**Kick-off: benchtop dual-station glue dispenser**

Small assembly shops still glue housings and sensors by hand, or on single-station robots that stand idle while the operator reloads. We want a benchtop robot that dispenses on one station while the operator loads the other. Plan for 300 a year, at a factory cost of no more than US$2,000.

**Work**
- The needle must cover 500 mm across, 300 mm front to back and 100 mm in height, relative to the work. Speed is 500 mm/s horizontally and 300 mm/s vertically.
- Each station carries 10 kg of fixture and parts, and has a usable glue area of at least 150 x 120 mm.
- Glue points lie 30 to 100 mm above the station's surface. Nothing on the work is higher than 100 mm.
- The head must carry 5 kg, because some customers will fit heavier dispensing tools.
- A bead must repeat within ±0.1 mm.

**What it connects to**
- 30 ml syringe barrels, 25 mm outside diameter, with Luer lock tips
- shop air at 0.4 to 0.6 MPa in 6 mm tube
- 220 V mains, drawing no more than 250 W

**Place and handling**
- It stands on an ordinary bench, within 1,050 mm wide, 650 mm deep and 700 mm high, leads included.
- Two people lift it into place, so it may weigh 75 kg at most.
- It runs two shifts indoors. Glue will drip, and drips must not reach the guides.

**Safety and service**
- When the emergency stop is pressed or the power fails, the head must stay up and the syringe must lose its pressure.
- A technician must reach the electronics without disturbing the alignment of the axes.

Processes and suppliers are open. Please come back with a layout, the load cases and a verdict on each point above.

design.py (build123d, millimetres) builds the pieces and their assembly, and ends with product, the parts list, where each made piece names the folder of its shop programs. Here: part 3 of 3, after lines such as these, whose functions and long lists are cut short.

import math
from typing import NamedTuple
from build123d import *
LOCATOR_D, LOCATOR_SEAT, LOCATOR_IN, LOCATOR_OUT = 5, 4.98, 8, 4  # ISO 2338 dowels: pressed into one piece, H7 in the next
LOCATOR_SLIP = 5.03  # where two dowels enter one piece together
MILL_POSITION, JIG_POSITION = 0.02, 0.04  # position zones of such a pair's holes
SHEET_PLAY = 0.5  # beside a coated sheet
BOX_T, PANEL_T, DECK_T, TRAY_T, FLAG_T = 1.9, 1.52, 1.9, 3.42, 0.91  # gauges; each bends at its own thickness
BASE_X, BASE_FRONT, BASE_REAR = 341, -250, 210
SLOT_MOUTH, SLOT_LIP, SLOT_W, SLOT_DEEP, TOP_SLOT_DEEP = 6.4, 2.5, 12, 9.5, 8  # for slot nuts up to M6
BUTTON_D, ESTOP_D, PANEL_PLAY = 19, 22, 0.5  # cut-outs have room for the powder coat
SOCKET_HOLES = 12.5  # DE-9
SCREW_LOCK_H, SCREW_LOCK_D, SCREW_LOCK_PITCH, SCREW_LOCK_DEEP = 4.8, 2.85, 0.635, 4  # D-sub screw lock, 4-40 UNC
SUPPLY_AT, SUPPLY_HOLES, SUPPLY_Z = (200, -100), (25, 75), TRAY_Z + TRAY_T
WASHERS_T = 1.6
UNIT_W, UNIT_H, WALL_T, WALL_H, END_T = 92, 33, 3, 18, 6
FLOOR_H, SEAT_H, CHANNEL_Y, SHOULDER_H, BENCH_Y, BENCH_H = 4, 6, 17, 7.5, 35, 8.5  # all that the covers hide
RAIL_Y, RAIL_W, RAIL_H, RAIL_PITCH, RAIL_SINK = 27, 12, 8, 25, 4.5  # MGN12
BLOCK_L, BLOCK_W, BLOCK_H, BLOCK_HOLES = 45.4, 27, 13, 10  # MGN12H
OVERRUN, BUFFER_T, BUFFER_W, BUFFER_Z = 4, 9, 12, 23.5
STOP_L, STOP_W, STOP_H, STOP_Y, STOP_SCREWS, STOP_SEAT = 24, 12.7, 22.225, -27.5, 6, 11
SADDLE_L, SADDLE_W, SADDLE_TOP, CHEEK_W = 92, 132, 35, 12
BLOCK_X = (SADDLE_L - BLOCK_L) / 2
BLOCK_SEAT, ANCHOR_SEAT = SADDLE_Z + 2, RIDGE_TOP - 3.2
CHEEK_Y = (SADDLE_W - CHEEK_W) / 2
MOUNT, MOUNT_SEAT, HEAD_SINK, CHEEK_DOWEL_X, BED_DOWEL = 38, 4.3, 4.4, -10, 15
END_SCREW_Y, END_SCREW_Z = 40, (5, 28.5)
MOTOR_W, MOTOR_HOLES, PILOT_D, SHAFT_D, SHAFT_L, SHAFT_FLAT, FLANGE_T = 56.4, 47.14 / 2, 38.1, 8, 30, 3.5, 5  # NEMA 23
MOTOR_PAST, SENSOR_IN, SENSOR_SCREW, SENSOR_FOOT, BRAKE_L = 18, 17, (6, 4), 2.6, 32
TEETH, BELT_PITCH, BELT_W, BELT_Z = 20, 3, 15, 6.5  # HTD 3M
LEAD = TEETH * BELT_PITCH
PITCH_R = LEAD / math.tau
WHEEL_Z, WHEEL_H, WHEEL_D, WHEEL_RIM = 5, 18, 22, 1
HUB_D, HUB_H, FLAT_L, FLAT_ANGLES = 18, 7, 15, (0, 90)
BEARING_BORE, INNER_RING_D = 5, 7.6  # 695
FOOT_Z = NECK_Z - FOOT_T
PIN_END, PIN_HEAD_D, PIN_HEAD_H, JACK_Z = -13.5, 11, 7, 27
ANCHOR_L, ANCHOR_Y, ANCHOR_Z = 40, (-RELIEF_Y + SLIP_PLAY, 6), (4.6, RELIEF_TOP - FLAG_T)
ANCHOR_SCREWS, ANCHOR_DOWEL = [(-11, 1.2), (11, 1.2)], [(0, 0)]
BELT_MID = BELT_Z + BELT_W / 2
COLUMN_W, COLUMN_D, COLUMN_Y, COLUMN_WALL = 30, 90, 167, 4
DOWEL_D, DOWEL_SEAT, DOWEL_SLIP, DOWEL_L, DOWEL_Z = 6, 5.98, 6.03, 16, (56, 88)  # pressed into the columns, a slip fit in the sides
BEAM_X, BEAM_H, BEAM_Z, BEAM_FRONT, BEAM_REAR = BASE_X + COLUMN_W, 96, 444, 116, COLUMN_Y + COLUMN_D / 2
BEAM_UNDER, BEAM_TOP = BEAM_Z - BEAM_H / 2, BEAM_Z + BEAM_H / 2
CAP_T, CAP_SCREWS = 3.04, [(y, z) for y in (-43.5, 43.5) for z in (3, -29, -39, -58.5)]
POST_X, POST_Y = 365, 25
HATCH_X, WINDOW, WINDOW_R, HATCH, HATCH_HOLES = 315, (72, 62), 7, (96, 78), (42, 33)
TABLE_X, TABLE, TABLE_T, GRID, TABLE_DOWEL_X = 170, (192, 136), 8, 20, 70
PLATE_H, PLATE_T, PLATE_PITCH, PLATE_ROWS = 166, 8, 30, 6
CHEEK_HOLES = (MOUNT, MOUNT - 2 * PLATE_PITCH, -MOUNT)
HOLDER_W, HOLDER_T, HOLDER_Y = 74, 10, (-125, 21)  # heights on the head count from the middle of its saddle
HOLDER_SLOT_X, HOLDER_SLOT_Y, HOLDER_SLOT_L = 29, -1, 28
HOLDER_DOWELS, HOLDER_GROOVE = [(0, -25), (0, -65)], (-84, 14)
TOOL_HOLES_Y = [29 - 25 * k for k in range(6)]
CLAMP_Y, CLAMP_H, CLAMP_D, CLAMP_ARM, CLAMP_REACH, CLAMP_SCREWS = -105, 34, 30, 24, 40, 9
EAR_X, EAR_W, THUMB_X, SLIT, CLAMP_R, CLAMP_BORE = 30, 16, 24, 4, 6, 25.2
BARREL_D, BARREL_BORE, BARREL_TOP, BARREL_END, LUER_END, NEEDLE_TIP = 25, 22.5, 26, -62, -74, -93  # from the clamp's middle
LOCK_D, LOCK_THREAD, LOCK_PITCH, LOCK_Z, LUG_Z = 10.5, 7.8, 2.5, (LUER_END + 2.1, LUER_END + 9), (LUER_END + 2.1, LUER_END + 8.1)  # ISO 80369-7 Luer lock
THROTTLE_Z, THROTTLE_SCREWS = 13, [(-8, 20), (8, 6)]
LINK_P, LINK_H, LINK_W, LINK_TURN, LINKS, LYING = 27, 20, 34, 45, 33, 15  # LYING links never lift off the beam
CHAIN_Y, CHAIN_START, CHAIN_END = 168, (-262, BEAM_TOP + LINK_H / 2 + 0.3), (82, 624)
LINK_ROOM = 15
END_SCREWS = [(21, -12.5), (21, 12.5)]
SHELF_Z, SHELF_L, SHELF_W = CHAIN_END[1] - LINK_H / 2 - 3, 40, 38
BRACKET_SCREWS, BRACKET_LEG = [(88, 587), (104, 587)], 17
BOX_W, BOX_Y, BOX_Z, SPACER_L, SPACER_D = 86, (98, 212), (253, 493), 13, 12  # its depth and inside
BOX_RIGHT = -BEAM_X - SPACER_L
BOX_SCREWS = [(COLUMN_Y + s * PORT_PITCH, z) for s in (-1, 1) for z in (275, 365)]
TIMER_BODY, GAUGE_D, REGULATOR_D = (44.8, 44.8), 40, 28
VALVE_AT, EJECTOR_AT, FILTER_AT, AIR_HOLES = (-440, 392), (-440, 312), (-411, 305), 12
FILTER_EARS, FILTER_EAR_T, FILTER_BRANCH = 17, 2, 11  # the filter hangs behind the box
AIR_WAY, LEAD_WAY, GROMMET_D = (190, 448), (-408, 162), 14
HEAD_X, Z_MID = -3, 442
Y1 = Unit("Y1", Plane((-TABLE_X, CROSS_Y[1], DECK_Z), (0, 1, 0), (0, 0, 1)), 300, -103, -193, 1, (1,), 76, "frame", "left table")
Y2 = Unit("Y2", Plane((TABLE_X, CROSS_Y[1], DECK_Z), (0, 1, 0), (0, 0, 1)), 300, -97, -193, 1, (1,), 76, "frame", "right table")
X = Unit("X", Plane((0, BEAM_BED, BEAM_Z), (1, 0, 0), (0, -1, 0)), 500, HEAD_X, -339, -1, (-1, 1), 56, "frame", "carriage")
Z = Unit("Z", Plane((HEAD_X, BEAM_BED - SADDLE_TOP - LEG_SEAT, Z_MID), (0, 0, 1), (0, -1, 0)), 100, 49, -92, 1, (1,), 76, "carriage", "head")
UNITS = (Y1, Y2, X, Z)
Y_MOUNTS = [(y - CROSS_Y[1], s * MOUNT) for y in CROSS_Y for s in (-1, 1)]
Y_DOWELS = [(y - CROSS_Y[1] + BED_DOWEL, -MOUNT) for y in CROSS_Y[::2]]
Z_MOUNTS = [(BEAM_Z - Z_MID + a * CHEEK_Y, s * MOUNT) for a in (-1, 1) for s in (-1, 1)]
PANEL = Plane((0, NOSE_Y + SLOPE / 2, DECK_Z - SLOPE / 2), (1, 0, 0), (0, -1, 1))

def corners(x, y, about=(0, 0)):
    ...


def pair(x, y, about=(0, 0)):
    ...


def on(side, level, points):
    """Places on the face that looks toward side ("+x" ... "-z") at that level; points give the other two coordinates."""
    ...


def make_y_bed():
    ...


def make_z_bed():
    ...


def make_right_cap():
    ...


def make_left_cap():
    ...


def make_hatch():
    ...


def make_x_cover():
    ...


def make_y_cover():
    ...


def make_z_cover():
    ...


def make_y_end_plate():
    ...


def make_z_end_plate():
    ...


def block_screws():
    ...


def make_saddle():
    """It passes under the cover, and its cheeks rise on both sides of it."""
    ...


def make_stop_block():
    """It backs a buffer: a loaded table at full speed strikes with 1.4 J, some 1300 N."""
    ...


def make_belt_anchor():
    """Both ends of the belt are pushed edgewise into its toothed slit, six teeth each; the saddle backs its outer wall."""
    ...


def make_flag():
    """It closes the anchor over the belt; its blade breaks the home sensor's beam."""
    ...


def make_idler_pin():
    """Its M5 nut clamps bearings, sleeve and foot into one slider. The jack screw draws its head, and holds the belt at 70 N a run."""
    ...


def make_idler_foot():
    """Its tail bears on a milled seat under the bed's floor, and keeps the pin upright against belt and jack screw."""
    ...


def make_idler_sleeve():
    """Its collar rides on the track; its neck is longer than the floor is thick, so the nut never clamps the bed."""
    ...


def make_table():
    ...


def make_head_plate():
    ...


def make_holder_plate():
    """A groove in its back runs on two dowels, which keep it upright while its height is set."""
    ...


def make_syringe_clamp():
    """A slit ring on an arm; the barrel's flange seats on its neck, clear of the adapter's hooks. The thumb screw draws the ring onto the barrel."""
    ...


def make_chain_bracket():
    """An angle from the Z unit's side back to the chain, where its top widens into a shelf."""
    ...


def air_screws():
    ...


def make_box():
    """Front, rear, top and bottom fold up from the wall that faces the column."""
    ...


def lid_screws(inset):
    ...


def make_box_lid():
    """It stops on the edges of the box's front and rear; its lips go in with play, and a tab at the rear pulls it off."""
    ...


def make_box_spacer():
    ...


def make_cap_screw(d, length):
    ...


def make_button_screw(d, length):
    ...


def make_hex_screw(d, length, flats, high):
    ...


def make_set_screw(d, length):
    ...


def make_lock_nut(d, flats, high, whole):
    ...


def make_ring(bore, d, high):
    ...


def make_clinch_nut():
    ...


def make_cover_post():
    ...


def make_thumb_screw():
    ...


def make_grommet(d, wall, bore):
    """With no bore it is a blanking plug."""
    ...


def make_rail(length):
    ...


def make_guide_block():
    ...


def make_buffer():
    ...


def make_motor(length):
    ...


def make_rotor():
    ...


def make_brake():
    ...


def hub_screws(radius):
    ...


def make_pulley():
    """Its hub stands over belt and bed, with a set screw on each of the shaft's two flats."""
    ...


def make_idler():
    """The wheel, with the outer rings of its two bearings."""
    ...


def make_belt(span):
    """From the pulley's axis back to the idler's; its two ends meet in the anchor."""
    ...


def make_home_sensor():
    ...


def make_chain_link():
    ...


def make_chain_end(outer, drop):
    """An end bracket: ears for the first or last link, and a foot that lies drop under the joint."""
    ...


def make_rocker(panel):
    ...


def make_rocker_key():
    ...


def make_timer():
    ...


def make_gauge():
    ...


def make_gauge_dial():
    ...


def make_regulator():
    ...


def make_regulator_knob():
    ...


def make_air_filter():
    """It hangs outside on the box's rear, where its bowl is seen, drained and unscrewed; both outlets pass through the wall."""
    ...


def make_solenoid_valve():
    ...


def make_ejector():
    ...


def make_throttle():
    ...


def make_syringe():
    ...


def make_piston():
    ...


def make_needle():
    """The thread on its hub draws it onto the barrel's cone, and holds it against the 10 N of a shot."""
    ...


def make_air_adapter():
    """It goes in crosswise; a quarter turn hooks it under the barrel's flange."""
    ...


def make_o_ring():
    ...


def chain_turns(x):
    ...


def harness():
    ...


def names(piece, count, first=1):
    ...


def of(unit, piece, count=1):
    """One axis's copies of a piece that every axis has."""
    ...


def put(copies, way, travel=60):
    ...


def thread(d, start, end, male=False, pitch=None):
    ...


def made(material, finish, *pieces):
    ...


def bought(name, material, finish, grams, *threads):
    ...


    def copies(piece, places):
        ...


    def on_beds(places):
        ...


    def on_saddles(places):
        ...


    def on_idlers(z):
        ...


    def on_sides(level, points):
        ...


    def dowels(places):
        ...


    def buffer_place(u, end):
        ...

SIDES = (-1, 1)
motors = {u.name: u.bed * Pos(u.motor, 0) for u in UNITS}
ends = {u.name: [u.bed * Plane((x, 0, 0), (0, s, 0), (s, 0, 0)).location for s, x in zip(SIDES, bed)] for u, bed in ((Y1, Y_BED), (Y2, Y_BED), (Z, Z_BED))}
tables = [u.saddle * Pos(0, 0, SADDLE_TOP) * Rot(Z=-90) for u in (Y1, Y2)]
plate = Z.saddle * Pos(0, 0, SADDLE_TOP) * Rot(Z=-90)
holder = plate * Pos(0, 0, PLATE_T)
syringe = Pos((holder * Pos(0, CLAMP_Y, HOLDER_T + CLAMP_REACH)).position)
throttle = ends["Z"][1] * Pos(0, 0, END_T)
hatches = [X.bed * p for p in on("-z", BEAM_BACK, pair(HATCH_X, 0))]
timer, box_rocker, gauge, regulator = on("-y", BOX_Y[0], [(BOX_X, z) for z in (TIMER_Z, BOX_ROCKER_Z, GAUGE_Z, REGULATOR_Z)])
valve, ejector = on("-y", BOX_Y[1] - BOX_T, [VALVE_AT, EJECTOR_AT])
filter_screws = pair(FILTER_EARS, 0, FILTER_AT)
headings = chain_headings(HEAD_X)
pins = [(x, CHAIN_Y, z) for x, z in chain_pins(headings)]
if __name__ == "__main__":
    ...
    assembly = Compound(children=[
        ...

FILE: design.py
        X.bed * Pos(-BEAM_X - CAP_T, 0) * make_left_cap(),  # Left cap-1
        on("-x", -BEAM_X - CAP_T, [AIR_WAY])[0] * make_grommet(GROMMET_D, CAP_T, 10),  # Cap grommet-1
        X.bed * Pos(BEAM_X, 0) * make_right_cap(),  # Right cap-1
        *copies(make_button_screw(4, 8), [X.bed * p for p in on_sides(BEAM_X + CAP_T, CAP_SCREWS)]),  # Cap screw
        *copies(make_hatch(), hatches),  # Hatch
        *copies(make_button_screw(3, 6), [h * p for h in hatches for p in on("+z", PANEL_T, corners(*HATCH_HOLES))]),  # Hatch screw
        *copies(make_cover_post(), [X.bed * p for p in on("+z", SEAT_H, corners(POST_X, POST_Y))]),  # Cover post
        X.bed * make_x_cover(),  # X cover-1
        *copies(make_button_screw(4, 10), [X.bed * p for p in on("+z", UNIT_H, corners(POST_X, POST_Y))]),  # Cover screw
        # beds and covers of Y and Z
        *dowels([u.bed * p for u in (Y1, Y2) for p in on("+z", -DECK_T, Y_DOWELS)]),  # Bed dowel
        *copies(make_y_bed(), [Y1.bed, Y2.bed]),  # Y bed
        *copies(make_cap_screw(4, 16), [u.bed * p for u in (Y1, Y2) for p in on("+z", MOUNT_SEAT, Y_MOUNTS)]),  # Y bed screw
        *copies(make_y_cover(), [Y1.bed, Y2.bed]),  # Y cover
        *copies(make_y_end_plate(), ends["Y1"] + ends["Y2"]),  # Y end plate
        Z.bed * make_z_bed(),  # Z bed-1
        *copies(make_cap_screw(4, 45), [Z.bed * p for p in on("+z", MOUNT_SEAT, Z_MOUNTS)]),  # Z bed screw
        Z.bed * make_z_cover(),  # Z cover-1
        *copies(make_z_end_plate(), ends["Z"]),  # Z end plate
        *copies(make_cap_screw(3, 12), [e * Pos(s * END_SCREW_Y, z, END_T) for two in ends.values() for e in two for s in SIDES for z in END_SCREW_Z]),  # End screw
        *copies(make_cap_screw(3, 30), [two[0] * Pos(0, JACK_Z, END_T) for two in ends.values()]),  # Jack screw
        X.bed * on("-x", -BEAM_X - CAP_T, [(0, JACK_Z)])[0] * make_hex_screw(3, 40, 5.5, 2),  # X jack screw-1
        # guides
        *copies(make_rail(Y1.rail), [u.bed * p for u in (Y1, Y2) for p in on("+z", SEAT_H, pair(0, RAIL_Y))]),  # Y rail
        *copies(make_rail(X.rail), [X.bed * p for p in on("+z", SEAT_H, pair(0, RAIL_Y))]),  # X rail
        *copies(make_rail(Z.rail), [Z.bed * p for p in on("+z", SEAT_H, pair(0, RAIL_Y))]),  # Z rail
        *copies(make_cap_screw(3, 8), on_beds(lambda u: on("+z", SEAT_H + RAIL_H - RAIL_SINK, u.rail_holes))),  # Rail screw
        *copies(make_guide_block(), on_beds(lambda u: on("+z", SEAT_H, corners(BLOCK_X, RAIL_Y, (u.at, 0))))),  # Guide block
        *copies(make_stop_block(), on_beds(lambda u: on("+z", SEAT_H, u.stops))),  # Stop block
        *copies(make_cap_screw(4, 16), on_beds(lambda u: on("+z", SEAT_H + STOP_SEAT, u.stop_holes))),  # Stop screw
        *copies(make_buffer(), on_beds(lambda u: [buffer_place(u, s) for s in SIDES])),  # Buffer
        *copies(make_saddle(), on_saddles([Location()])),  # Saddle
        *dowels([u.saddle * p for u in (Y1, Y2, Z) for p in on("+z", SADDLE_TOP, pair(0, CHEEK_Y, (CHEEK_DOWEL_X, 0)))]),  # Saddle dowel
        *copies(make_cap_screw(3, 5), on_saddles(on("+z", BLOCK_SEAT, block_screws()))),  # Block screw
        *copies(make_home_sensor(), on_beds(lambda u: [Pos(u.sensor, 0, FLOOR_H) * Rot(Z=90 - 90 * u.home)])),  # Home sensor
        *copies(make_button_screw(3, 6), on_beds(lambda u: on("+z", FLOOR_H + SENSOR_FOOT, u.sensor_holes))),  # Sensor screw
        *copies(make_flag(), on_saddles([Location()])),  # Flag
        # drives
        *copies(make_motor(Y1.motor_l), [motors["Y1"], motors["Y2"]]),  # Y motor
        *copies(make_rotor(), [motors["Y1"], motors["Y2"]]),  # Y rotor
        motors["X"] * make_motor(X.motor_l),  # X motor-1
        motors["X"] * make_rotor(),  # X rotor-1
        motors["Z"] * Rot(Z=180) * make_motor(Z.motor_l),  # Z motor-1
        motors["Z"] * make_rotor(),  # Z rotor-1
        motors["Z"] * Rot(Z=180) * Pos(0, 0, -Z.motor_l) * make_brake(),  # Z brake-1
        *copies(make_cap_screw(4, 10), on_beds(lambda u: on("-z", -FLANGE_T, u.motor_holes))),  # Motor screw
        *copies(make_pulley(), [m * Pos(0, 0, WHEEL_Z) for m in motors.values()]),  # Pulley
        *copies(make_set_screw(4, 5), [m * Pos(0, 0, WHEEL_Z) * p for m in motors.values() for p in hub_screws(SHAFT_FLAT + 5)]),  # Pulley screw
        *copies(make_belt(Y1.motor - Y1.idler), [motors[name] * Pos(0, 0, BELT_Z) for name in ("Y1", "Y2")]),  # Y belt
        motors["X"] * Pos(0, 0, BELT_Z) * make_belt(X.motor - X.idler),  # X belt-1
        motors["Z"] * Pos(0, 0, BELT_Z) * make_belt(Z.motor - Z.idler),  # Z belt-1
        *copies(make_belt_anchor(), on_saddles([Location()])),  # Belt anchor
        *dowels(on_saddles(on("+z", ANCHOR_Z[1], ANCHOR_DOWEL))),  # Anchor dowel
        *copies(make_cap_screw(3, 10), on_saddles(on("+z", ANCHOR_SEAT, ANCHOR_SCREWS))),  # Anchor screw
        *copies(make_idler(), on_idlers(WHEEL_Z)),  # Idler
        *copies(make_ring(BEARING_BORE, INNER_RING_D, WHEEL_H), on_idlers(WHEEL_Z)),  # Inner ring
        *copies(make_idler_sleeve(), on_idlers(0)),  # Idler sleeve
        *copies(make_idler_foot(), on_idlers(FOOT_Z)),  # Idler foot
        *copies(make_idler_pin(), on_idlers(0)),  # Idler pin
        *copies(make_ring(5.3, 10, 1), on_idlers(FOOT_Z - 1)),  # Idler washer
        *copies(make_lock_nut(5, 8, 4.7, 6.2), [p * Rot(X=180) for p in on_idlers(FOOT_Z - 1)]),  # Idler nut
        # tables and head
        *copies(make_table(), tables),  # Table
        *copies(make_cap_screw(4, 12), [t * p for t in tables for p in on("+z", TABLE_T - HEAD_SINK, corners(CHEEK_Y, MOUNT))]),  # Table screw
        plate * make_head_plate(),  # Head plate-1
        *copies(make_cap_screw(4, 12), [plate * Pos(s * CHEEK_Y, y, PLATE_T - HEAD_SINK) for s in SIDES for y in CHEEK_HOLES[:2]]),  # Plate screw
        *dowels([holder * Pos(*p) for p in HOLDER_DOWELS]),  # Holder dowel
        holder * make_holder_plate(),  # Holder plate-1
        *copies(make_cap_screw(4, 12), [holder * Pos(s * HOLDER_SLOT_X, TOOL_HOLES_Y[1], HOLDER_T - HEAD_SINK) for s in SIDES]),  # Holder screw
        syringe * make_syringe_clamp(),  # Syringe clamp-1
        *copies(make_cap_screw(4, 12), [holder * p for p in on("-z", HEAD_SINK, pair(0, CLAMP_SCREWS, (0, CLAMP_Y)))]),  # Clamp screw
        syringe * on("-y", -EAR_W / 2, [(-THUMB_X, 0)])[0] * make_thumb_screw(),  # Thumb screw-1
        syringe * make_syringe(),  # Syringe-1
        syringe * make_piston(),  # Piston-1
        syringe * make_needle(),  # Needle-1
        syringe * Pos(0, 0, BARREL_TOP) * make_air_adapter(),  # Air adapter-1
        syringe * Pos(0, 0, BARREL_TOP - 6) * make_o_ring(),  # O-ring-1
        throttle * make_throttle(),  # Throttle-1
        *copies(make_cap_screw(3, 20), [throttle * p for p in on("+z", 15, THROTTLE_SCREWS)]),  # Throttle screw
        # drag chain
        Pos(HEAD_X, 0) * make_chain_bracket(),  # Chain bracket-1
        *copies(make_button_screw(4, 8), on("+x", HEAD_X + UNIT_W / 2 + TRAY_T, BRACKET_SCREWS)),  # Bracket screw
        Pos(pins[0]) * make_chain_end(True, CHAIN_START[1] - BEAM_TOP),  # Chain fixed end-1
        *copies(make_chain_link(), [Pos(pin) * Rot(Y=-angle) for pin, angle in zip(pins, headings)]),  # Chain link
        Pos(pins[-1]) * make_chain_end(False, CHAIN_END[1] - SHELF_Z),  # Chain moving end-1
        *copies(make_button_screw(3, 10), [Pos(pin) * Pos(-x, y, -LINK_ROOM / 2) for pin in (pins[0], pins[-1]) for x, y in END_SCREWS]),  # Chain screw
        # pressure box
        Location() * make_box(),  # Box-1
        *copies(make_box_spacer(), on("+x", BOX_RIGHT, BOX_SCREWS)),  # Box spacer
        *copies(make_cap_screw(4, 25), on("-x", BOX_RIGHT - BOX_T, BOX_SCREWS)),  # Box screw
        Location() * make_box_lid(),  # Box lid-1
        *copies(make_clinch_nut(), [p * Rot(X=180) for p in lid_screws(2 * BOX_T + SHEET_PLAY)]),  # Lid nut
        *copies(make_button_screw(3, 6), lid_screws(0)),  # Lid screw
        *copies(make_grommet(GROMMET_D, BOX_T, 10), on("+x", BOX_RIGHT, [AIR_WAY]) + on("-z", BOX_Z[0], [LEAD_WAY])),  # Box grommet
        timer * make_timer(),  # Timer-1
        box_rocker * make_rocker(BOX_T),  # Box rocker-1
        box_rocker * make_rocker_key(),  # Box rocker key-1
        gauge * make_gauge(),  # Gauge-1
        gauge * make_gauge_dial(),  # Gauge dial-1

        gauge * Pos(0, 0, -BOX_T - 5) * make_ring(GAUGE_D, 47, 5),  # Gauge ring-1
        regulator * Pos(0, 0, -BOX_T) * make_regulator(),  # Regulator-1
        regulator * Pos(0, 0, -BOX_T) * make_regulator_knob(),  # Regulator knob-1
        regulator * make_ring(REGULATOR_D, 34, 6),  # Regulator ring-1
        valve * make_solenoid_valve(),  # Solenoid valve-1
        ejector * make_ejector(),  # Ejector-1
        on("+y", BOX_Y[1], [FILTER_AT])[0] * Rot(Z=180) * make_air_filter(),  # Air filter-1
        *copies(make_clinch_nut(), on("-y", BOX_Y[1] - BOX_T, filter_screws)),  # Filter nut
        *copies(make_button_screw(3, 6), on("+y", BOX_Y[1], air_screws()) + on("+y", BOX_Y[1] + FILTER_EAR_T, filter_screws)),  # Air screw
    ])

    # ------------------------------------------------------------ pieces
    WHITE, BLACK, STEEL, ALUMINIUM = "#dcddd6 paint", "black plastic", "stainless steel 304", "aluminium 6061-T6"
    SHAFT = f"shaft {SHAFT_D} x {SHAFT_L} with two flats"
    Y_MOTOR, X_MOTOR = f"stepper motor NEMA 23 x 76, {SHAFT}, 2 N m, 3 A, 24 V", f"stepper motor NEMA 23 x 56, {SHAFT}, 1.2 N m, 3 A, 24 V"
    Z_MOTOR = f"{Y_MOTOR}, with power-off brake 2 N m"
    IDLER = "toothed idler HTD 3M x 15, 20 teeth, on two ball bearings 695 with their spacer"
    ESTOP, KEYS = "emergency stop switch 22 mm, 2 NC, 24 V 3 A", "program keypad with display, 5 V"
    SWITCH, BOX_SWITCH = "rocker switch KCD4, 2 poles, 250 V 16 A", "rocker switch KCD4, lit, 24 V 16 A"
    GAUGE, REGULATOR = "panel pressure gauge 40 mm, 1 MPa", "air regulator G1/8, 0.05 to 0.7 MPa"
    axial = lambda d, z0, z1, male=False, pitch=None: thread(d, (0, 0, z0), (0, 0, z1), male, pitch)
    tapped = lambda d, points, z0, z1: [thread(d, (*p, z0), (*p, z1)) for p in points]
    standard = {
        "ISO4762 M3x5": ["Block screw"], "ISO4762 M3x8": ["Rail screw"], "ISO4762 M3x10": ["Anchor screw"], "ISO4762 M3x12": ["End screw"],
        "ISO4762 M3x20": ["Throttle screw"], "ISO4762 M3x30": ["Jack screw"], "ISO4017 M3x40": ["X jack screw"],  # a spanner reaches it beside the box
        "ISO4762 M4x10": ["Motor screw"], "ISO4762 M4x12": ["Table screw", "Plate screw", "Holder screw", "Clamp screw"],
        "ISO4762 M4x16": ["Y bed screw", "Stop screw"], "ISO4762 M4x25": ["Box screw"], "ISO4762 M4x45": ["Z bed screw"],
        "ISO4762 M6x25": ["Frame screw"], "ISO4762 M6x30": ["Column screw"], "ISO4762 M8x25": ["Beam bolt"],
        "ISO7380 M3x6": ["Board screw", "Hatch screw", "Sensor screw", "Lid screw", "Air screw", "Lip screw"],
        "ISO7380 M3x8": ["Inlet screw"], "ISO7380 M3x10": ["Chain screw"],
        "ISO7380 M4x8": ["Bracket screw", "Cap screw"], "ISO7380 M4x10": ["Console screw", "Tray screw", "Rear screw", "Cover screw"],
        "ISO7380 M4x25": ["Fan screw"], "ISO4026 M4x5": ["Pulley screw"],
        "ISO4032 M3": ["Inlet nut"], "ISO10511 M4": ["Fan nut", "Earth nut"], "ISO7040 M5": ["Idler nut"], "ISO7089 M5": ["Idler washer"],
        "ISO2338 6x16": ["Dowel"], "CLINCH M3": ["Lid nut", "Deck nut", "Filter nut"], "STANDOFF M3x12": ["Standoff"], "STUD M4x12": ["Earth stud"],
        "ISO2338 5x12": ["Frame dowel", "Bed dowel", "Beam dowel", "Saddle dowel", "Anchor dowel", "Holder dowel"], "ORING 19x2": ["O-ring"], "GLAND M16": ["Gland"],
    }
    pieces = {
        **made("aluminium 6063-T6", "aluminium", "Left side", "Right side", "Left column", "Right column", "Beam", "Y bed", "Z bed"),
        **made("aluminium 6063-T6", WHITE, "X cover", "Y cover", "Z cover"),
        **made(ALUMINIUM, "aluminium", "Cross member", "Y end plate", "Z end plate", "Saddle", "Belt anchor", "Table", "Head plate",
               "Holder plate", "Syringe clamp", "Box spacer", "Stop block"),
        **made("aluminium 5052-H32", "aluminium", "Left cap", "Right cap", "Hatch"),
        **made("steel DC01", WHITE, "Deck", "Deck wing", "Tray", "Rear panel", "Console", "Apron", "Console cheek", "Box", "Box lid"),
        **made("mild steel S235", WHITE, "Chain bracket"),
        **made("galvanised steel DX51D", "zinc steel", "Supply plate"),
        **made(STEEL, "stainless steel", "Flag", "Idler foot"),
        **made("stainless steel 303", "stainless steel", "Idler pin", "Idler sleeve"),
        **made("FR4", "green plastic", "Controller board"),
        **{name: {"bought": size} for size, named in standard.items() for name in named},
        **{f"{u.name[0]} rail": bought(f"linear guide rail MGN12 x {u.rail}", "bearing steel 100Cr6", "steel", 0.65 * u.rail) for u in UNITS},
        **{f"{u.name[0]} belt": bought(f"timing belt HTD 3M x 15, steel cords, {2 * (u.motor - u.idler) + LEAD:.0f} long", "rubber", "black rubber",
                                       round(0.09 * (u.motor - u.idler))) for u in UNITS},
        "Guide block": bought("linear ball guide block MGN12H", "bearing steel 100Cr6", "steel", 54, *tapped(3, corners(BLOCK_HOLES, BLOCK_HOLES), BLOCK_H, BLOCK_H - 4)),
        "Y motor": bought(Y_MOTOR, "steel", "black paint", 850), "Y rotor": bought(Y_MOTOR, "steel", "steel", 250),
        "X motor": bought(X_MOTOR, "steel", "black paint", 530), "X rotor": bought(X_MOTOR, "steel", "steel", 190),
        "Z motor": bought(Z_MOTOR, "steel", "black paint", 850), "Z rotor": bought(Z_MOTOR, "steel", "steel", 250),
        "Z brake": bought(Z_MOTOR, "steel", "black paint", 350),
        "Pulley": bought("timing pulley HTD 3M x 15, 20 teeth, with hub, bore 8", ALUMINIUM, "aluminium", 14,
                         *(thread(4, a.position, b.position) for a, b in zip(hub_screws(HUB_D / 2), hub_screws(SHAFT_FLAT)))),
        "Idler": bought(IDLER, ALUMINIUM, "aluminium", 12), "Inner ring": bought(IDLER, "bearing steel 100Cr6", "steel", 3),
        "Buffer": bought("self-adhesive polyurethane buffer 9 x 9 x 12, 90 Shore A", "TPU", "black rubber", 1.2),
        "Home sensor": bought("slotted optical sensor, 6 mm slot, NPN, 24 V", "PBT-GF30", BLACK, 3),
        "Foot": bought("rubber machine foot 40 x 20 with M8 stud", "rubber", "black rubber", 45, axial(8, 0, 12, True)),
        "Slot strip": bought("cover strip for a 6 mm slot, 460 long", "PVC", "dark grey plastic", 8),
        "Side strip": bought("cover strip for a 6 mm slot, 322 long", "PVC", "#c4c7cb plastic", 6),
        "Console nut": bought("slot nut M4, 14 x 11.4 x 6.5", "steel", "zinc steel", 7, axial(4, -SLOT_LIP, 0.5 - SLOT_DEEP)),
        "Column nut": bought("slot nut M6, 14 x 11.4 x 6.5", "steel", "zinc steel", 7, axial(6, -SLOT_LIP, 0.5 - SLOT_DEEP)),
        **{name: bought(f"sems screw M{d} x 8, with spring and plain washer", "steel", "zinc steel", d / 2, axial(d, 0, WASHERS_T - 8, True))
           for name, d in (("Driver screw", 3), ("Supply screw", 4), ("Earth screw", 4))},
        "Cable clamp": bought("locking cable clamp on a standoff with M4 stud", "PA6", "white plastic", 3, axial(4, 0, 6, True)),
        "Cover post": bought("hexagon spacer M4 x 25, male and female", "steel", "zinc steel", 8, axial(4, 0, -SEAT_H, True), axial(4, 25, 15)),
        "Thumb screw": bought("knurled thumb screw M4 x 16", STEEL, "stainless steel", 8, axial(4, 0, -EAR_W, True)),
        "Blanking plug": bought("blind grommet 14", "rubber", "grey rubber", 1),
        "Beam grommet": bought("grommet 25", "rubber", "black rubber", 2),
        "Riser grommet": bought("grommet 16", "rubber", "black rubber", 1),
        "Side grommet": bought("sleeve grommet 17 x 30", "rubber", "black rubber", 3),
        "Cap grommet": bought("grommet 14 for a 3 mm wall", "rubber", "black rubber", 0.5),
        "Box grommet": bought("grommet 14", "rubber", "black rubber", 0.5),
        "Gland nut": bought("gland lock nut M16 x 1.5", "PA6", BLACK, 2, axial(16, 0, 5, pitch=1.5)),
        "Chain link": bought("drag chain link 15 x 25, R35", "PA6-GF30", BLACK, 8),
        "Chain fixed end": bought("drag chain end bracket, with holes and strain relief", "PA6-GF30", BLACK, 5),
        "Chain moving end": bought("drag chain end bracket, with pins and strain relief", "PA6-GF30", BLACK, 7),
        "Driver": bought("stepper driver DM542 with alarm output, 24 V 4.2 A", ALUMINIUM, "black paint", 280),
        "Power supply": bought("enclosed power supply LRS-350-24, 220 V to 24 V 350 W", ALUMINIUM, "aluminium", 760, *tapped(4, corners(*SUPPLY_HOLES), 0, 4)),
        "Terminal strip": bought("terminal strip, 4 ways of 2 poles with holders for blade fuses, 30 A", "PA6", BLACK, 45),
        **{name: bought(f"mini blade fuse {amps} A, 32 V", "PA6", f"{colour} plastic", 0.5)
           for name, amps, colour in (("Relay fuse", 10, "red"), ("Control fuse", 2, "grey"), ("Driver fuse", 4, "#e08aa8"))},
        "Relay": bought("flange relay, coil 24 V 1 W, 30 A, with tungsten pre-contact for 500 A of inrush", "PBT-GF30", BLACK, 90),
        "Mains inlet": bought("mains inlet IEC C14 with fuse T4A, 250 V", "PA6", BLACK, 20),
        "Fan": bought("fan 60 x 15, 24 V 2 W", "PBT-GF30", BLACK, 35),
        "Earth lug": bought("ring terminal M4", "copper", "tin", 1),
        "Button": bought("metal push button 19 mm, 24 V", STEEL, "stainless steel", 22, axial(BUTTON_D, 0, -20, True, 1)),
        "Button nut": bought("panel nut M19 x 1", STEEL, "stainless steel", 3, axial(BUTTON_D, 0, 3, pitch=1)),
        "Stop switch": bought(ESTOP, "PA6", "#d8c878 plastic", 30, axial(ESTOP_D, 0, -16, True, 1)), "Stop mushroom": bought(ESTOP, "PA6", "#b81c1c plastic", 8),
        "Stop nut": bought("panel nut M22 x 1", "PA6", BLACK, 2, axial(ESTOP_D, 0, 5, pitch=1)),
        "Keypad": bought(KEYS, "ABS", "#34373b plastic", 60), "Keypad foil": bought(KEYS, "PC", "#7f9bbd plastic", 3),
        "Rocker": bought(SWITCH, "PA6", BLACK, 14), "Rocker key": bought(SWITCH, "PC", "#8c1420 plastic", 2),
        "Box rocker": bought(BOX_SWITCH, "PA6", BLACK, 14), "Box rocker key": bought(BOX_SWITCH, "PC", "#8c1420 plastic", 2),
        "Pendant socket": bought("D-sub socket DE-9", "steel", BLACK, 8, *tapped(3, pair(SOCKET_HOLES, 0), 0, -4)),
        "Socket screw": bought("D-sub female screw lock, 4-40 UNC, with M3 x 6 stud", "steel", "zinc steel", 1, axial(3, 0, -6, True),
                               axial(SCREW_LOCK_D, SCREW_LOCK_H, SCREW_LOCK_H - SCREW_LOCK_DEEP, pitch=SCREW_LOCK_PITCH)),
        "Timer": bought("digital panel timer 48 x 48, 24 V 2 W", "ABS", "#26282a plastic", 120),
        "Gauge": bought(GAUGE, STEEL, "chrome", 65, axial(GAUGE_D, 0, -20, True, 1)), "Gauge dial": bought(GAUGE, ALUMINIUM, "#c8d2da paint", 3),
        "Gauge ring": bought("ring nut M40 x 1", "steel", "zinc steel", 18, axial(GAUGE_D, 0, 5, pitch=1)),
        "Regulator": bought(REGULATOR, "aluminium A380", "grey paint", 190, axial(REGULATOR_D, 0, 9, True, 1)), "Regulator knob": bought(REGULATOR, "acetal (POM)", BLACK, 12),
        "Regulator ring": bought("ring nut M28 x 1", "acetal (POM)", "#701820 plastic", 3, axial(REGULATOR_D, 0, 6, pitch=1)),
        "Solenoid valve": bought("3/2 solenoid valve G1/8, 24 V 3 W", ALUMINIUM, "aluminium", 110, *tapped(3, pair(0, AIR_HOLES), 0, 7)),
        "Ejector": bought("vacuum ejector G1/8 with needle valve", ALUMINIUM, "aluminium", 35, *tapped(3, pair(0, AIR_HOLES), 0, 7)),
        "Air filter": bought("air filter G1/8, 5 micron, with drain cock", ALUMINIUM, "grey paint", 70),
        "Throttle": bought("push-in air throttle, 6 to 4 mm", "PBT-GF30", BLACK, 18),
        "Syringe": bought("dispensing syringe barrel 30 ml, Luer lock", "PP", "#f0f0e8 plastic", 10, axial(LOCK_THREAD, *LOCK_Z, pitch=LOCK_PITCH)),
        "Piston": bought("wiper piston for a 30 ml barrel", "HDPE", "white plastic", 1.5),
        "Needle": bought("tapered dispensing tip 20 G, Luer lock", "PP", "#b0a890 plastic", 0.3, axial(LOCK_THREAD, *LUG_Z, True, LOCK_PITCH)),
        "Air adapter": bought("air adapter for a 30 ml barrel", "acetal (POM)", "#1f5c48 plastic", 14),
    }

    # ------------------------------------------------------------ axes
    def own(u, piece, count=1):
        """An axis's copies of a piece that bears its letter."""
        return names(f"{u.name[0]} {piece}", count, 1 + count * (u is Y2))

    def rail_screws(u):
        return names("Rail screw", len(u.rail_holes), 1 + sum(len(v.rail_holes) for v in UNITS[:UNITS.index(u)]))

    def at_stops(u, piece, count=1):
        return names(piece, count * len(u.blocks), 1 + count * sum(len(v.blocks) for v in UNITS[:UNITS.index(u)]))

    def saddle_dowels(u):
        return [] if u is X else names("Saddle dowel", 2, 1 + 2 * (Y1, Y2, Z).index(u))

    def every(u, counts):
        return [name for piece, count in counts.items() for name in of(u, piece, count)]

    SLIDING = {"Saddle": 1, "Guide block": 4, "Block screw": 16, "Belt anchor": 1, "Anchor dowel": 1, "Anchor screw": 2, "Flag": 1}
    STANDING = {"Motor screw": 4, "Buffer": 2, "Home sensor": 1, "Sensor screw": 2, "Inner ring": 1, "Idler sleeve": 1,
                "Idler foot": 1, "Idler pin": 1, "Idler washer": 1, "Idler nut": 1}
    bodies, joints, couples, stops, joins = {"frame": ["Left side-1"]}, [], [], [], []
    for u in UNITS:
        low, high = (s * (u.travel / 2 + OVERRUN) - u.at for s in SIDES)  # buffer to buffer; the controller keeps OVERRUN inside
        bodies[u.moves] = every(u, SLIDING) + saddle_dowels(u)
        bodies[f"{u.name} rotor"] = own(u, "rotor") + of(u, "Pulley") + of(u, "Pulley screw", 2)
        bodies[f"{u.name} idler"] = of(u, "Idler")
        joints.append({"name": u.name, "type": "slide", "on": u.on, "moves": u.moves, "at": [*(u.saddle * Pos(0, 0, SEAT_H + RAIL_H)).position],
                       "axis": [*u.plane.x_dir], "range": [low, high]})
        for wheel, x in ((f"{u.name} rotor", u.motor), (f"{u.name} idler", u.idler)):
            joints.append({"name": wheel, "type": "hinge", "on": u.on, "moves": wheel, "at": [*u.plane.from_local_coords((x, 0, BELT_MID))], "axis": [*u.plane.z_dir]})
        belt = own(u, "belt")[0]
        couples += [{"follows": f"{u.name} rotor", "drive": u.name, "ratio": u.home * 360 / LEAD, "between": of(u, "Belt anchor") + of(u, "Pulley"), "belt": belt},
                    {"follows": f"{u.name} idler", "drive": f"{u.name} rotor", "between": of(u, "Idler") + of(u, "Pulley"), "belt": belt}]
        stops += [{"joint": u.name, "at": at, "between": [*of(u, "Saddle"), buffer]} for at, buffer in zip((low, high), of(u, "Buffer", 2))]
        backs = (own(u, "end plate", 2)[:1] + at_stops(u, "Stop block"))[-2:]
        joins += [[buffer, back, "glue"] for buffer, back in zip(of(u, "Buffer", 2), backs)]
        joins += [[*of(u, "Anchor dowel"), *of(u, "Belt anchor"), "press"], *([pin, *of(u, "Saddle"), "press"] for pin in saddle_dowels(u))]
    bodies["carriage"] += [*every(Z, STANDING), *rail_screws(Z), *own(Z, "rail", 2), *own(Z, "bed screw", 4), *own(Z, "end plate", 2), *names("End screw", 8, 17),
                           *at_stops(Z, "Stop block"), *at_stops(Z, "Stop screw", 2),
                           "Z bed-1", "Z cover-1", "Z motor-1", "Z brake-1", "Z belt-1", "Jack screw-3", "Throttle-1", *names("Throttle screw", 2),
                           "Chain bracket-1", *names("Bracket screw", 2), "Chain moving end-1", *names("Chain screw", 2, 3)]
    for k, u in enumerate((Y1, Y2)):
        bodies[u.moves] += [f"Table-{k + 1}", *names("Table screw", 4, 4 * k + 1)]
    bodies["head"] += ["Head plate-1", *names("Plate screw", 4), *names("Holder dowel", 2), "Holder plate-1", *names("Holder screw", 2), "Syringe clamp-1",
                       *names("Clamp screw", 2), "Thumb screw-1", "Syringe-1", "Piston-1", "Needle-1", "Air adapter-1", "O-ring-1"]


    turns = chain_turns(HEAD_X)
    for k in range(LYING, LINKS):
        bodies[f"link {k + 1}"] = [f"Chain link-{k + 1}"]
        play = 3 * (headings[k] > 0)  # a link that is off the beam bends back a little
        joints.append({"name": f"chain {k + 1}", "type": "hinge", "on": f"link {k}" if k > LYING else "frame", "moves": f"link {k + 1}", "at": [*pins[k]],
                       "axis": [0, -1, 0], "range": [-turns[k] - play, LINK_TURN + 2 - turns[k]], "limp": True})

    joins += [
        ["Apron-1", "Console-1", "weld"], *([cheek, part, "weld"] for cheek in names("Console cheek", 2) for part in ("Console-1", "Apron-1")),  # TIG, dressed flush
        # Standoffs, studs and nuts clinch: the sheet flows into a groove under their heads
        *([post, "Tray-1", "press"] for post in names("Standoff", 6) + names("Earth stud", 5)),
        *([part, "Rear panel-1", "press"] for part in ("Earth stud-6", *names("Deck nut", 6))), ["Earth stud-7", "Console-1", "press"],
        *([nut, "Box-1", "press"] for nut in names("Filter nut", 2)),
        *([nut, "Box lid-1", "press"] for nut in names("Lid nut", 4)),
        *([f"Dowel-{k + 1}", ("Left column-1", "Right column-1")[k // 2], "press"] for k in range(4)),
        *([f"Frame dowel-{k + 1}", ("Left side-1", "Right side-1")[k // 3], "press"] for k in range(6)),
        *([f"Bed dowel-{k + 1}", ("Cross member-1", "Cross member-3")[k % 2], "press"] for k in range(4)),
        ["Beam dowel-1", "Left column-1", "press"], ["Beam dowel-2", "Right column-1", "press"],
        *([pin, "Head plate-1", "press"] for pin in names("Holder dowel", 2)),
        # A fuse's blades are gripped by the holder's spring contacts
        *([fuse, "Terminal strip-1", "press"] for fuse in ("Relay fuse-1", *names("Control fuse", 3))),
        *([fuse, "Terminal strip-2", "press"] for fuse in names("Driver fuse", 4)),
        ["Slot strip-1", "Left side-1", "snap"], ["Slot strip-2", "Right side-1", "snap"],
        *([f"Side strip-{k + 1}", ("Left side-1", "Right side-1")[k // 2], "snap"] for k in range(4)),
        ["Side grommet-1", "Left column-1", "snap"], ["Side grommet-2", "Right column-1", "snap"], ["Cap grommet-1", "Left cap-1", "snap"],
        ["Keypad-1", "Console-1", "snap"], ["Rocker-1", "Apron-1", "snap"], ["Rocker-2", "Apron-1", "snap"],
        *([part, "Box-1", "snap"] for part in ("Timer-1", "Box rocker-1", *names("Box grommet", 2))),
        *([part, "Beam-1", "snap"] for part in ("Beam grommet-1", *names("Riser grommet", 2), *names("Blanking plug", 4))),
        # The links that never leave the beam are pinned like the others, but count with the frame
        *([b, a, "linked"] for a, b in zip(["Chain fixed end-1", *names("Chain link", LYING)], names("Chain link", LYING))),
        ["Syringe clamp-1", "Syringe-1", "clamp"],
        ["Piston-1", "Syringe-1", "press"],  # it slides down as the glue is used
    ]

    # ------------------------------------------------------------ order of assembly
    UP, DOWN, LEFT, RIGHT, FRONT, REAR = (0, 0, 1), (0, 0, -1), (-1, 0, 0), (1, 0, 0), (0, -1, 0), (0, 1, 0)

    def pinned(piece, pins, face, way):
        """Its dowels are pressed into that face on the bench, before the piece goes on."""
        return [{"group": piece, "steps": [{"put": [piece]}, put(pins, face)]}, put(f"@{piece}", way)] if pins else [put(piece, way)]

    def bed_step(u, bed):
        """On the bench: the bed with its motor, rails, sensor and idler. The idler's nut is tightened for good."""
        up = u.plane.z_dir
        return {"group": f"{u.name} unit", "steps": [
            {"put": [bed]}, put(own(u, "motor") + own(u, "rotor") + ["Z brake-1"] * (u is Z), -up, 120), put(of(u, "Motor screw", 4), -up, 130),
            put(of(u, "Pulley"), up), *map(put, of(u, "Pulley screw", 2), (u.plane.x_dir, u.plane.y_dir)), put(own(u, "rail", 2), up), put(rail_screws(u), up),
            put(of(u, "Home sensor"), up), put(of(u, "Sensor screw", 2), up),
            put(of(u, "Idler sleeve"), up), put(of(u, "Idler") + of(u, "Inner ring"), up), put(of(u, "Idler pin"), up),
            *(put(of(u, piece), -up, 100) for piece in ("Idler foot", "Idler washer", "Idler nut"))]}

    def slide_steps(u):
        """On the mounted bed. The open belt goes round both wheels and its ends into the anchor from above; flag and saddle then shut them in."""
        up, blocks = u.plane.z_dir, of(u, "Guide block", 4)
        return [
            put(blocks[2:], -u.plane.x_dir, u.rail + 20), put(blocks[:2], -u.plane.x_dir, u.rail),
            put(at_stops(u, "Stop block"), up), put(at_stops(u, "Stop screw", 2), up), put(of(u, "Buffer", 2)[-len(u.blocks):], up),
            *pinned(*of(u, "Belt anchor"), of(u, "Anchor dowel"), up, up), {"put": own(u, "belt"), "in_place": "threaded"}, put(of(u, "Flag"), up),
            *pinned(*of(u, "Saddle"), saddle_dowels(u), up, up), put(of(u, "Anchor screw", 2) + of(u, "Block screw", 16), up)]

    def cover_steps(u, k):
        along, plates = u.plane.x_dir, own(u, "end plate", 2)
        return [put(plates[0], -along), put(plates[1], along), put(of(u, "Buffer", 2)[0], u.plane.z_dir), put(own(u, "cover"), u.plane.z_dir),
                put([*names("End screw", 4, 8 * k + 1), f"Jack screw-{k + 1}"], -along), put(names("End screw", 4, 8 * k + 5), along)]

    def column_steps(k, name, out):
        return [put(names("Column nut", 2, 4 * k + 1), REAR, 100), put(names("Column nut", 2, 4 * k + 3), REAR), put(names("Console nut", 2, 2 * k + 1), FRONT),
                {"group": name, "steps": [{"put": [f"{name}-1"]}, put(names("Dowel", 2, 2 * k + 1), -Vector(out)), put(f"Beam dowel-{k + 1}", UP)]},
                put(f"@{name}", out), put(names("Column screw", 4, 4 * k + 1), out), put(f"Side grommet-{k + 1}", -Vector(out)),
                put(names("Side strip", 2, 2 * k + 1), out)]

    def earth_steps(count, first, inward):
        return [put(names("Earth stud", count, first), -Vector(inward)), put(names("Earth lug", count, first), inward), put(names("Earth nut", count, first), inward)]

    # Set screws, and all screws on moving bodies, go in with medium thread locker, which is no join here
    order = [
        {"group": "console", "steps": [
            {"put": ["Console-1"]}, put("Earth stud-7", DOWN), *({"put": [part], "path": [[0, 0, 14], [0, 80, 0]]} for part in ("Earth lug-7", "Earth nut-7")),
            put("Apron-1", DOWN), put("Console cheek-1", LEFT), put("Console cheek-2", RIGHT),
            put(names("Button", 6), PANEL.z_dir), put(names("Button nut", 6), -PANEL.z_dir), put(["Stop switch-1", "Stop mushroom-1"], PANEL.z_dir),
            put("Stop nut-1", -PANEL.z_dir), put(["Keypad-1", "Keypad foil-1"], PANEL.z_dir), put(["Rocker-1", "Rocker key-1"], FRONT),
            put(["Rocker-2", "Rocker key-2"], FRONT), put("Pendant socket-1", REAR), put(names("Socket screw", 2), FRONT)]},
        {"group": "supply", "steps": [{"put": ["Supply plate-1"]}, put("Power supply-1", UP), put(names("Supply screw", 4), DOWN)]},
        {"group": "tray", "steps": [{"put": ["Tray-1"]}, put(names("Standoff", 6), DOWN), *earth_steps(5, 1, UP)]},
        {"group": "rear", "steps": [
            {"put": ["Rear panel-1"]}, *earth_steps(1, 6, FRONT), put(names("Deck nut", 6), FRONT),
            put("Fan-1", FRONT), put(["Mains inlet-1", "Gland-1"], REAR), put(names("Fan screw", 4) + names("Inlet screw", 2), REAR),
            put([*names("Fan nut", 4), *names("Inlet nut", 2), "Gland nut-1"], FRONT)]},
        {"put": ["Left side-1"]}, put(names("Frame dowel", 3), UP),
        *pinned("Cross member-1", ["Bed dowel-1", "Bed dowel-3"], UP, UP), put("Cross member-2", UP), *pinned("Cross member-3", ["Bed dowel-2", "Bed dowel-4"], UP, UP),
        *pinned("Right side-1", names("Frame dowel", 3, 4), UP, DOWN), put(names("Frame screw", 12), UP),
        {"put": ["Cable clamp-1"], "path": [[0, 0, -10], [40, 0, 0], [0, 0, -100]]}, {"put": ["Cable clamp-2"], "path": [[0, 0, -10], [-40, 0, 0], [0, 0, -100]]},
        put("@tray", DOWN, 80), put(names("Tray screw", 8) + names("Foot", 4), DOWN), put("Earth lug-8", UP, 110), put("Earth screw-1", UP, 110),
        put(names("Slot strip", 2), UP),
        *(step for k, u in enumerate((Y1, Y2)) for step in (
            bed_step(u, f"Y bed-{k + 1}"), put(f"@{u.name} unit", UP, 100), put(own(u, "bed screw", 6), UP), *slide_steps(u), *cover_steps(u, k))),
        put(names("Table", 2), UP), put(names("Table screw", 8), UP),
        *column_steps(0, "Left column", LEFT), *column_steps(1, "Right column", RIGHT),
        bed_step(X, "Beam-1"), put("@X unit", UP), put(names("Beam bolt", 4), UP, 130), put([*names("Blanking plug", 4), "Beam grommet-1"], UP),
        *({"put": [part], "path": [[0, 0, 12], [40 * s, 0, 0]]} for part, s in zip(names("Riser grommet", 2), SIDES)),
        *slide_steps(X), put(names("Cover post", 4), FRONT), put("X cover-1", FRONT), put(names("Cover screw", 4), FRONT),
        put("Left cap-1", LEFT), put([*names("Cap screw", 8), "X jack screw-1", "Cap grommet-1"], LEFT), put("Right cap-1", RIGHT), put(names("Cap screw", 8, 9), RIGHT),
        put(names("Hatch", 2), REAR), put(names("Hatch screw", 8), REAR),
        bed_step(Z, "Z bed-1"), put("@Z unit", FRONT, 150), put(names("Z bed screw", 4), FRONT, 80), *slide_steps(Z), *cover_steps(Z, 2),
        put("Throttle-1", UP), put(names("Throttle screw", 2), UP), put("Chain bracket-1", RIGHT), put(names("Bracket screw", 2), RIGHT),
        put(["Chain fixed end-1", "Chain moving end-1"], UP), put(names("Chain screw", 4), UP),
        *({"put": [link], "in_place": "opened"} for link in names("Chain link", LINKS)),  # its side plates spring over the pins of the next
        *pinned("Head plate-1", names("Holder dowel", 2), FRONT, FRONT), put(names("Plate screw", 4), FRONT),
        {"group": "holder", "steps": [{"put": ["Holder plate-1"]}, put("Syringe clamp-1", FRONT), put(names("Clamp screw", 2), REAR)]},
        put("@holder", FRONT), put(names("Holder screw", 2), FRONT),
        put(names("Box spacer", 4), LEFT),
        {"group": "box", "steps": [{"put": ["Box-1"]}, put(names("Filter nut", 2), FRONT), put("Box grommet-1", RIGHT), put("Box grommet-2", DOWN)]},
        put("@box", LEFT), put(names("Box screw", 4), LEFT, 120),
        {"put": ["Regulator-1", "Regulator knob-1"], "path": [[0, 38, 0], [-100, 0, 0]]}, put("Regulator ring-1", FRONT),
        put(["Gauge-1", "Gauge dial-1"], FRONT), {"put": ["Gauge ring-1"], "path": [[0, 35, 0], [-100, 0, 0]]},
        {"put": ["Ejector-1"], "path": [[0, -9, 0], [-100, 0, 0]]}, put("Solenoid valve-1", LEFT, 100), put("Air filter-1", REAR),
        put(names("Air screw", 6), REAR), put("Timer-1", FRONT, 90), put(["Box rocker-1", "Box rocker key-1"], FRONT),
        {"group": "lid", "steps": [{"put": ["Box lid-1"]}, put(names("Lid nut", 2), UP), put(names("Lid nut", 2, 3), DOWN)]},
        put("@lid", LEFT), put(names("Lid screw", 2), DOWN), put(names("Lid screw", 2, 3), UP),
        # The electrics go into the standing machine, and come out of it, with its panels off; the deck goes on once they are wired
        {"put": names("Driver", 4), "path": [[0, 0, 36], [0, 280, 0]]},
        *({"put": parts, "path": [[0, 0, 15], [0, -330, 0]]} for parts in (["@supply"], [*names("Terminal strip", 2), "Relay-1"], ["Controller board-1"])),
        put(names("Driver screw", 18) + names("Board screw", 6), UP),
        {"put": ["Relay fuse-1", *names("Control fuse", 3), *names("Driver fuse", 4)], "path": [[0, 0, 20], [0, -230, 0]]},
        put("@console", FRONT, 100), put(names("Console screw", 2), LEFT), put(names("Console screw", 2, 3), RIGHT),
        put("@rear", REAR), put(names("Rear screw", 4) + names("Lip screw", 4), REAR),
        put(["Deck-1", *names("Deck wing", 2)], REAR, 480), put(names("Lip screw", 6, 5), REAR),
        put("Syringe-1", UP, 120), put("Thumb screw-1", FRONT), put("Piston-1", UP), put("Needle-1", DOWN, 30),
        {"group": "adapter", "steps": [{"put": ["Air adapter-1"]}, put("O-ring-1", DOWN, 20)]},
        {**put("@adapter", UP), "turn": {"at": [*syringe.position], "axis": [*UP], "angle": 90}},
    ]

    STRIDE, FREE_LINKS = TABLE_X / 5, (23, 32)

    def move(seconds, strides=None, **axes):
        """With strides the carriage goes to that many from the middle, and the chain rolls along."""
        if strides is not None:
            rolled = chain_turns(strides * STRIDE)
            axes |= {"X": strides * STRIDE - HEAD_X, **{f"chain {k + 1}": rolled[k] - turns[k] for k in range(LYING, LINKS) if k + 1 not in FREE_LINKS}}
        return {"move": axes, "seconds": seconds, "steady": strides is not None}

    def bead(table, side):
        return [move(0.4, Z=-98), move(0.3, **{table: 90}), move(0.2, 4 * side), move(0.3, **{table: 170}), move(0.2, 5 * side), move(0.4, Z=0)]

    show = [*(move(0.12, -k, Y1=34 * k) for k in range(1, 6)), *bead("Y1", -1),
            *(move(0.1, k - 5, Y1=170 - 17 * k, Y2=17 * k) for k in range(1, 11)), *bead("Y2", 1),
            *(move(0.12, k, Y2=34 * k) for k in range(4, -1, -1))]

    def drive(u, running, holding, speed):
        """Motor torques in N m, as thrust at the pulley's pitch line."""
        return {"joint": u.name, "by": own(u, "motor") + own(u, "rotor"), "rated": round(1000 * running / PITCH_R), "peak": round(1000 * holding / PITCH_R),
                "speed": speed, "brake": u is Z}

    def dowel_pair(d, places, zone=MILL_POSITION):
        """Two reamed holes whose distance is held, so that both dowels go in."""
        return {"features": [{"at": [*(p * Pos(0, 0, -LOCATOR_OUT / 2)).position], "d": d, "size": "H7", "position": zone} for p in places]}

    tolerances = {
        "Saddle": dowel_pair(LOCATOR_SEAT, on("+z", SADDLE_TOP, pair(0, CHEEK_Y, (CHEEK_DOWEL_X, 0)))),
        **{name: dowel_pair(LOCATOR_SLIP, on("-z", 0, pair(CHEEK_Y, 0, (0, CHEEK_DOWEL_X)))) for name in ("Table", "Head plate")},
    }
    for s, hand in zip(SIDES, ("Left", "Right")):
        outer, inner = ("+x", "-x")[::s]
        tolerances[f"{hand} side"] = dowel_pair(DOWEL_SLIP, on(outer, s * BASE_X, [(COLUMN_Y, z) for z in DOWEL_Z]), JIG_POSITION)
        tolerances[f"{hand} column"] = dowel_pair(DOWEL_SEAT, on(inner, -s * COLUMN_W / 2, [(0, z) for z in DOWEL_Z]))

    product = {
        "name": "Benchtop dual-station glue dispenser",
        "yearly": 300,
        "pieces": pieces, "bodies": bodies, "joins": joins, "joints": joints, "couples": couples, "stops": stops, "tolerances": tolerances,
        "loops": [{"between": [f"link {LINKS}", "carriage"], "at": [*pins[-1]], "axis": [0, 1, 0]}],
        "drives": [drive(Y1, 1.1, 2, 500), drive(Y2, 1.1, 2, 500), drive(X, 0.75, 1.2, 500), drive(Z, 1.3, 2, 300)],
        "tools": [{"on": "Needle-1", "at": [*(syringe * Pos(0, 0, NEEDLE_TIP)).position], "payload_kg": 5},
                  *({"on": name, "at": [*(table * Pos(0, 0, TABLE_T)).position], "payload_kg": 10} for name, table in zip(names("Table", 2), tables))],
        "carries": [{"on": ["Table-1"], "newtons": 100}, {"on": ["Table-2"], "newtons": 100}, {"on": ["Head plate-1"], "newtons": 50}],
        # Rails
        #   220 V, 2 A: fused inlet, right rocker (both poles), power supply. The mains earth and the bonding leads of supply, rear panel,
        #     console and frame each have a lug and a stud of their own on the tray.
        #   24 V, 14.6 A: supply to Terminal strip-1 (2.5 mm2); on through 2 A fuses to the board (0.8 A), the fan (0.1 A) and the box's
        #     rocker and timer (0.1 A), and through 10 A to the relay's contact (1.5 mm2).
        #   24 V switched, 8 A: relay to Terminal strip-2; on through 4 A fuses to four drivers (2 A each, 0.75 mm2). The board reads this rail,
        #     and will not start if the contact has stuck.
        #   5 V, 1 A and 3.3 V, 0.3 A: made on the board, for its logic, the drivers' inputs, the keypad and the pendant.
        # Stop: two channels from the board's stop plug, each through a pole of the left rocker and a contact of the stop button
        #   One feeds brake and valve, and enables the drivers and the step buffer of X and Y: a stop ends the steps of X and Y, vents the
        #     syringe, sets the brake in 30 ms and disables all drivers after 0.1 s. Z's steps bypass the buffer, and the board, which reads
        #     this channel, slows Z at 6 m/s2. The other feeds the relay's coil, which drops after 0.2 s and cuts the drives.
        #   The drives stay off until the reset button is pressed. A driver's alarm also sets the brake.
        # Loads
        #   Z, Y1, Y2, X motors, 3 A a phase: Driver-1 to -4 (4.2 A), each on a step plug of the board (step, direction, enable, alarm);
        #     4 x 0.5 mm2 leads, Y in the base, X up the right column, Z up the left column and through the chain.
        #   Z brake, 0.25 A: brake plug, left column, chain.
        #   Valve, 0.13 A: straight from the valve plug through the rear gland, open for as long as the program says. The timer's contact
        #     lies across that output: the box's rocker gives one timed shot, to purge the tip.
        "cables": harness(),
        "order": order,
        "show": show,
        "spec": {"grams": 66000, "volts": 220, "watts": 250,
                 "flows": [{"of": "glue", "bar": 6, "in": [*(syringe * Pos(0, 0, BARREL_END + 10)).position], "out": [*(syringe * Pos(0, 0, NEEDLE_TIP + 1)).position]}]},
    }
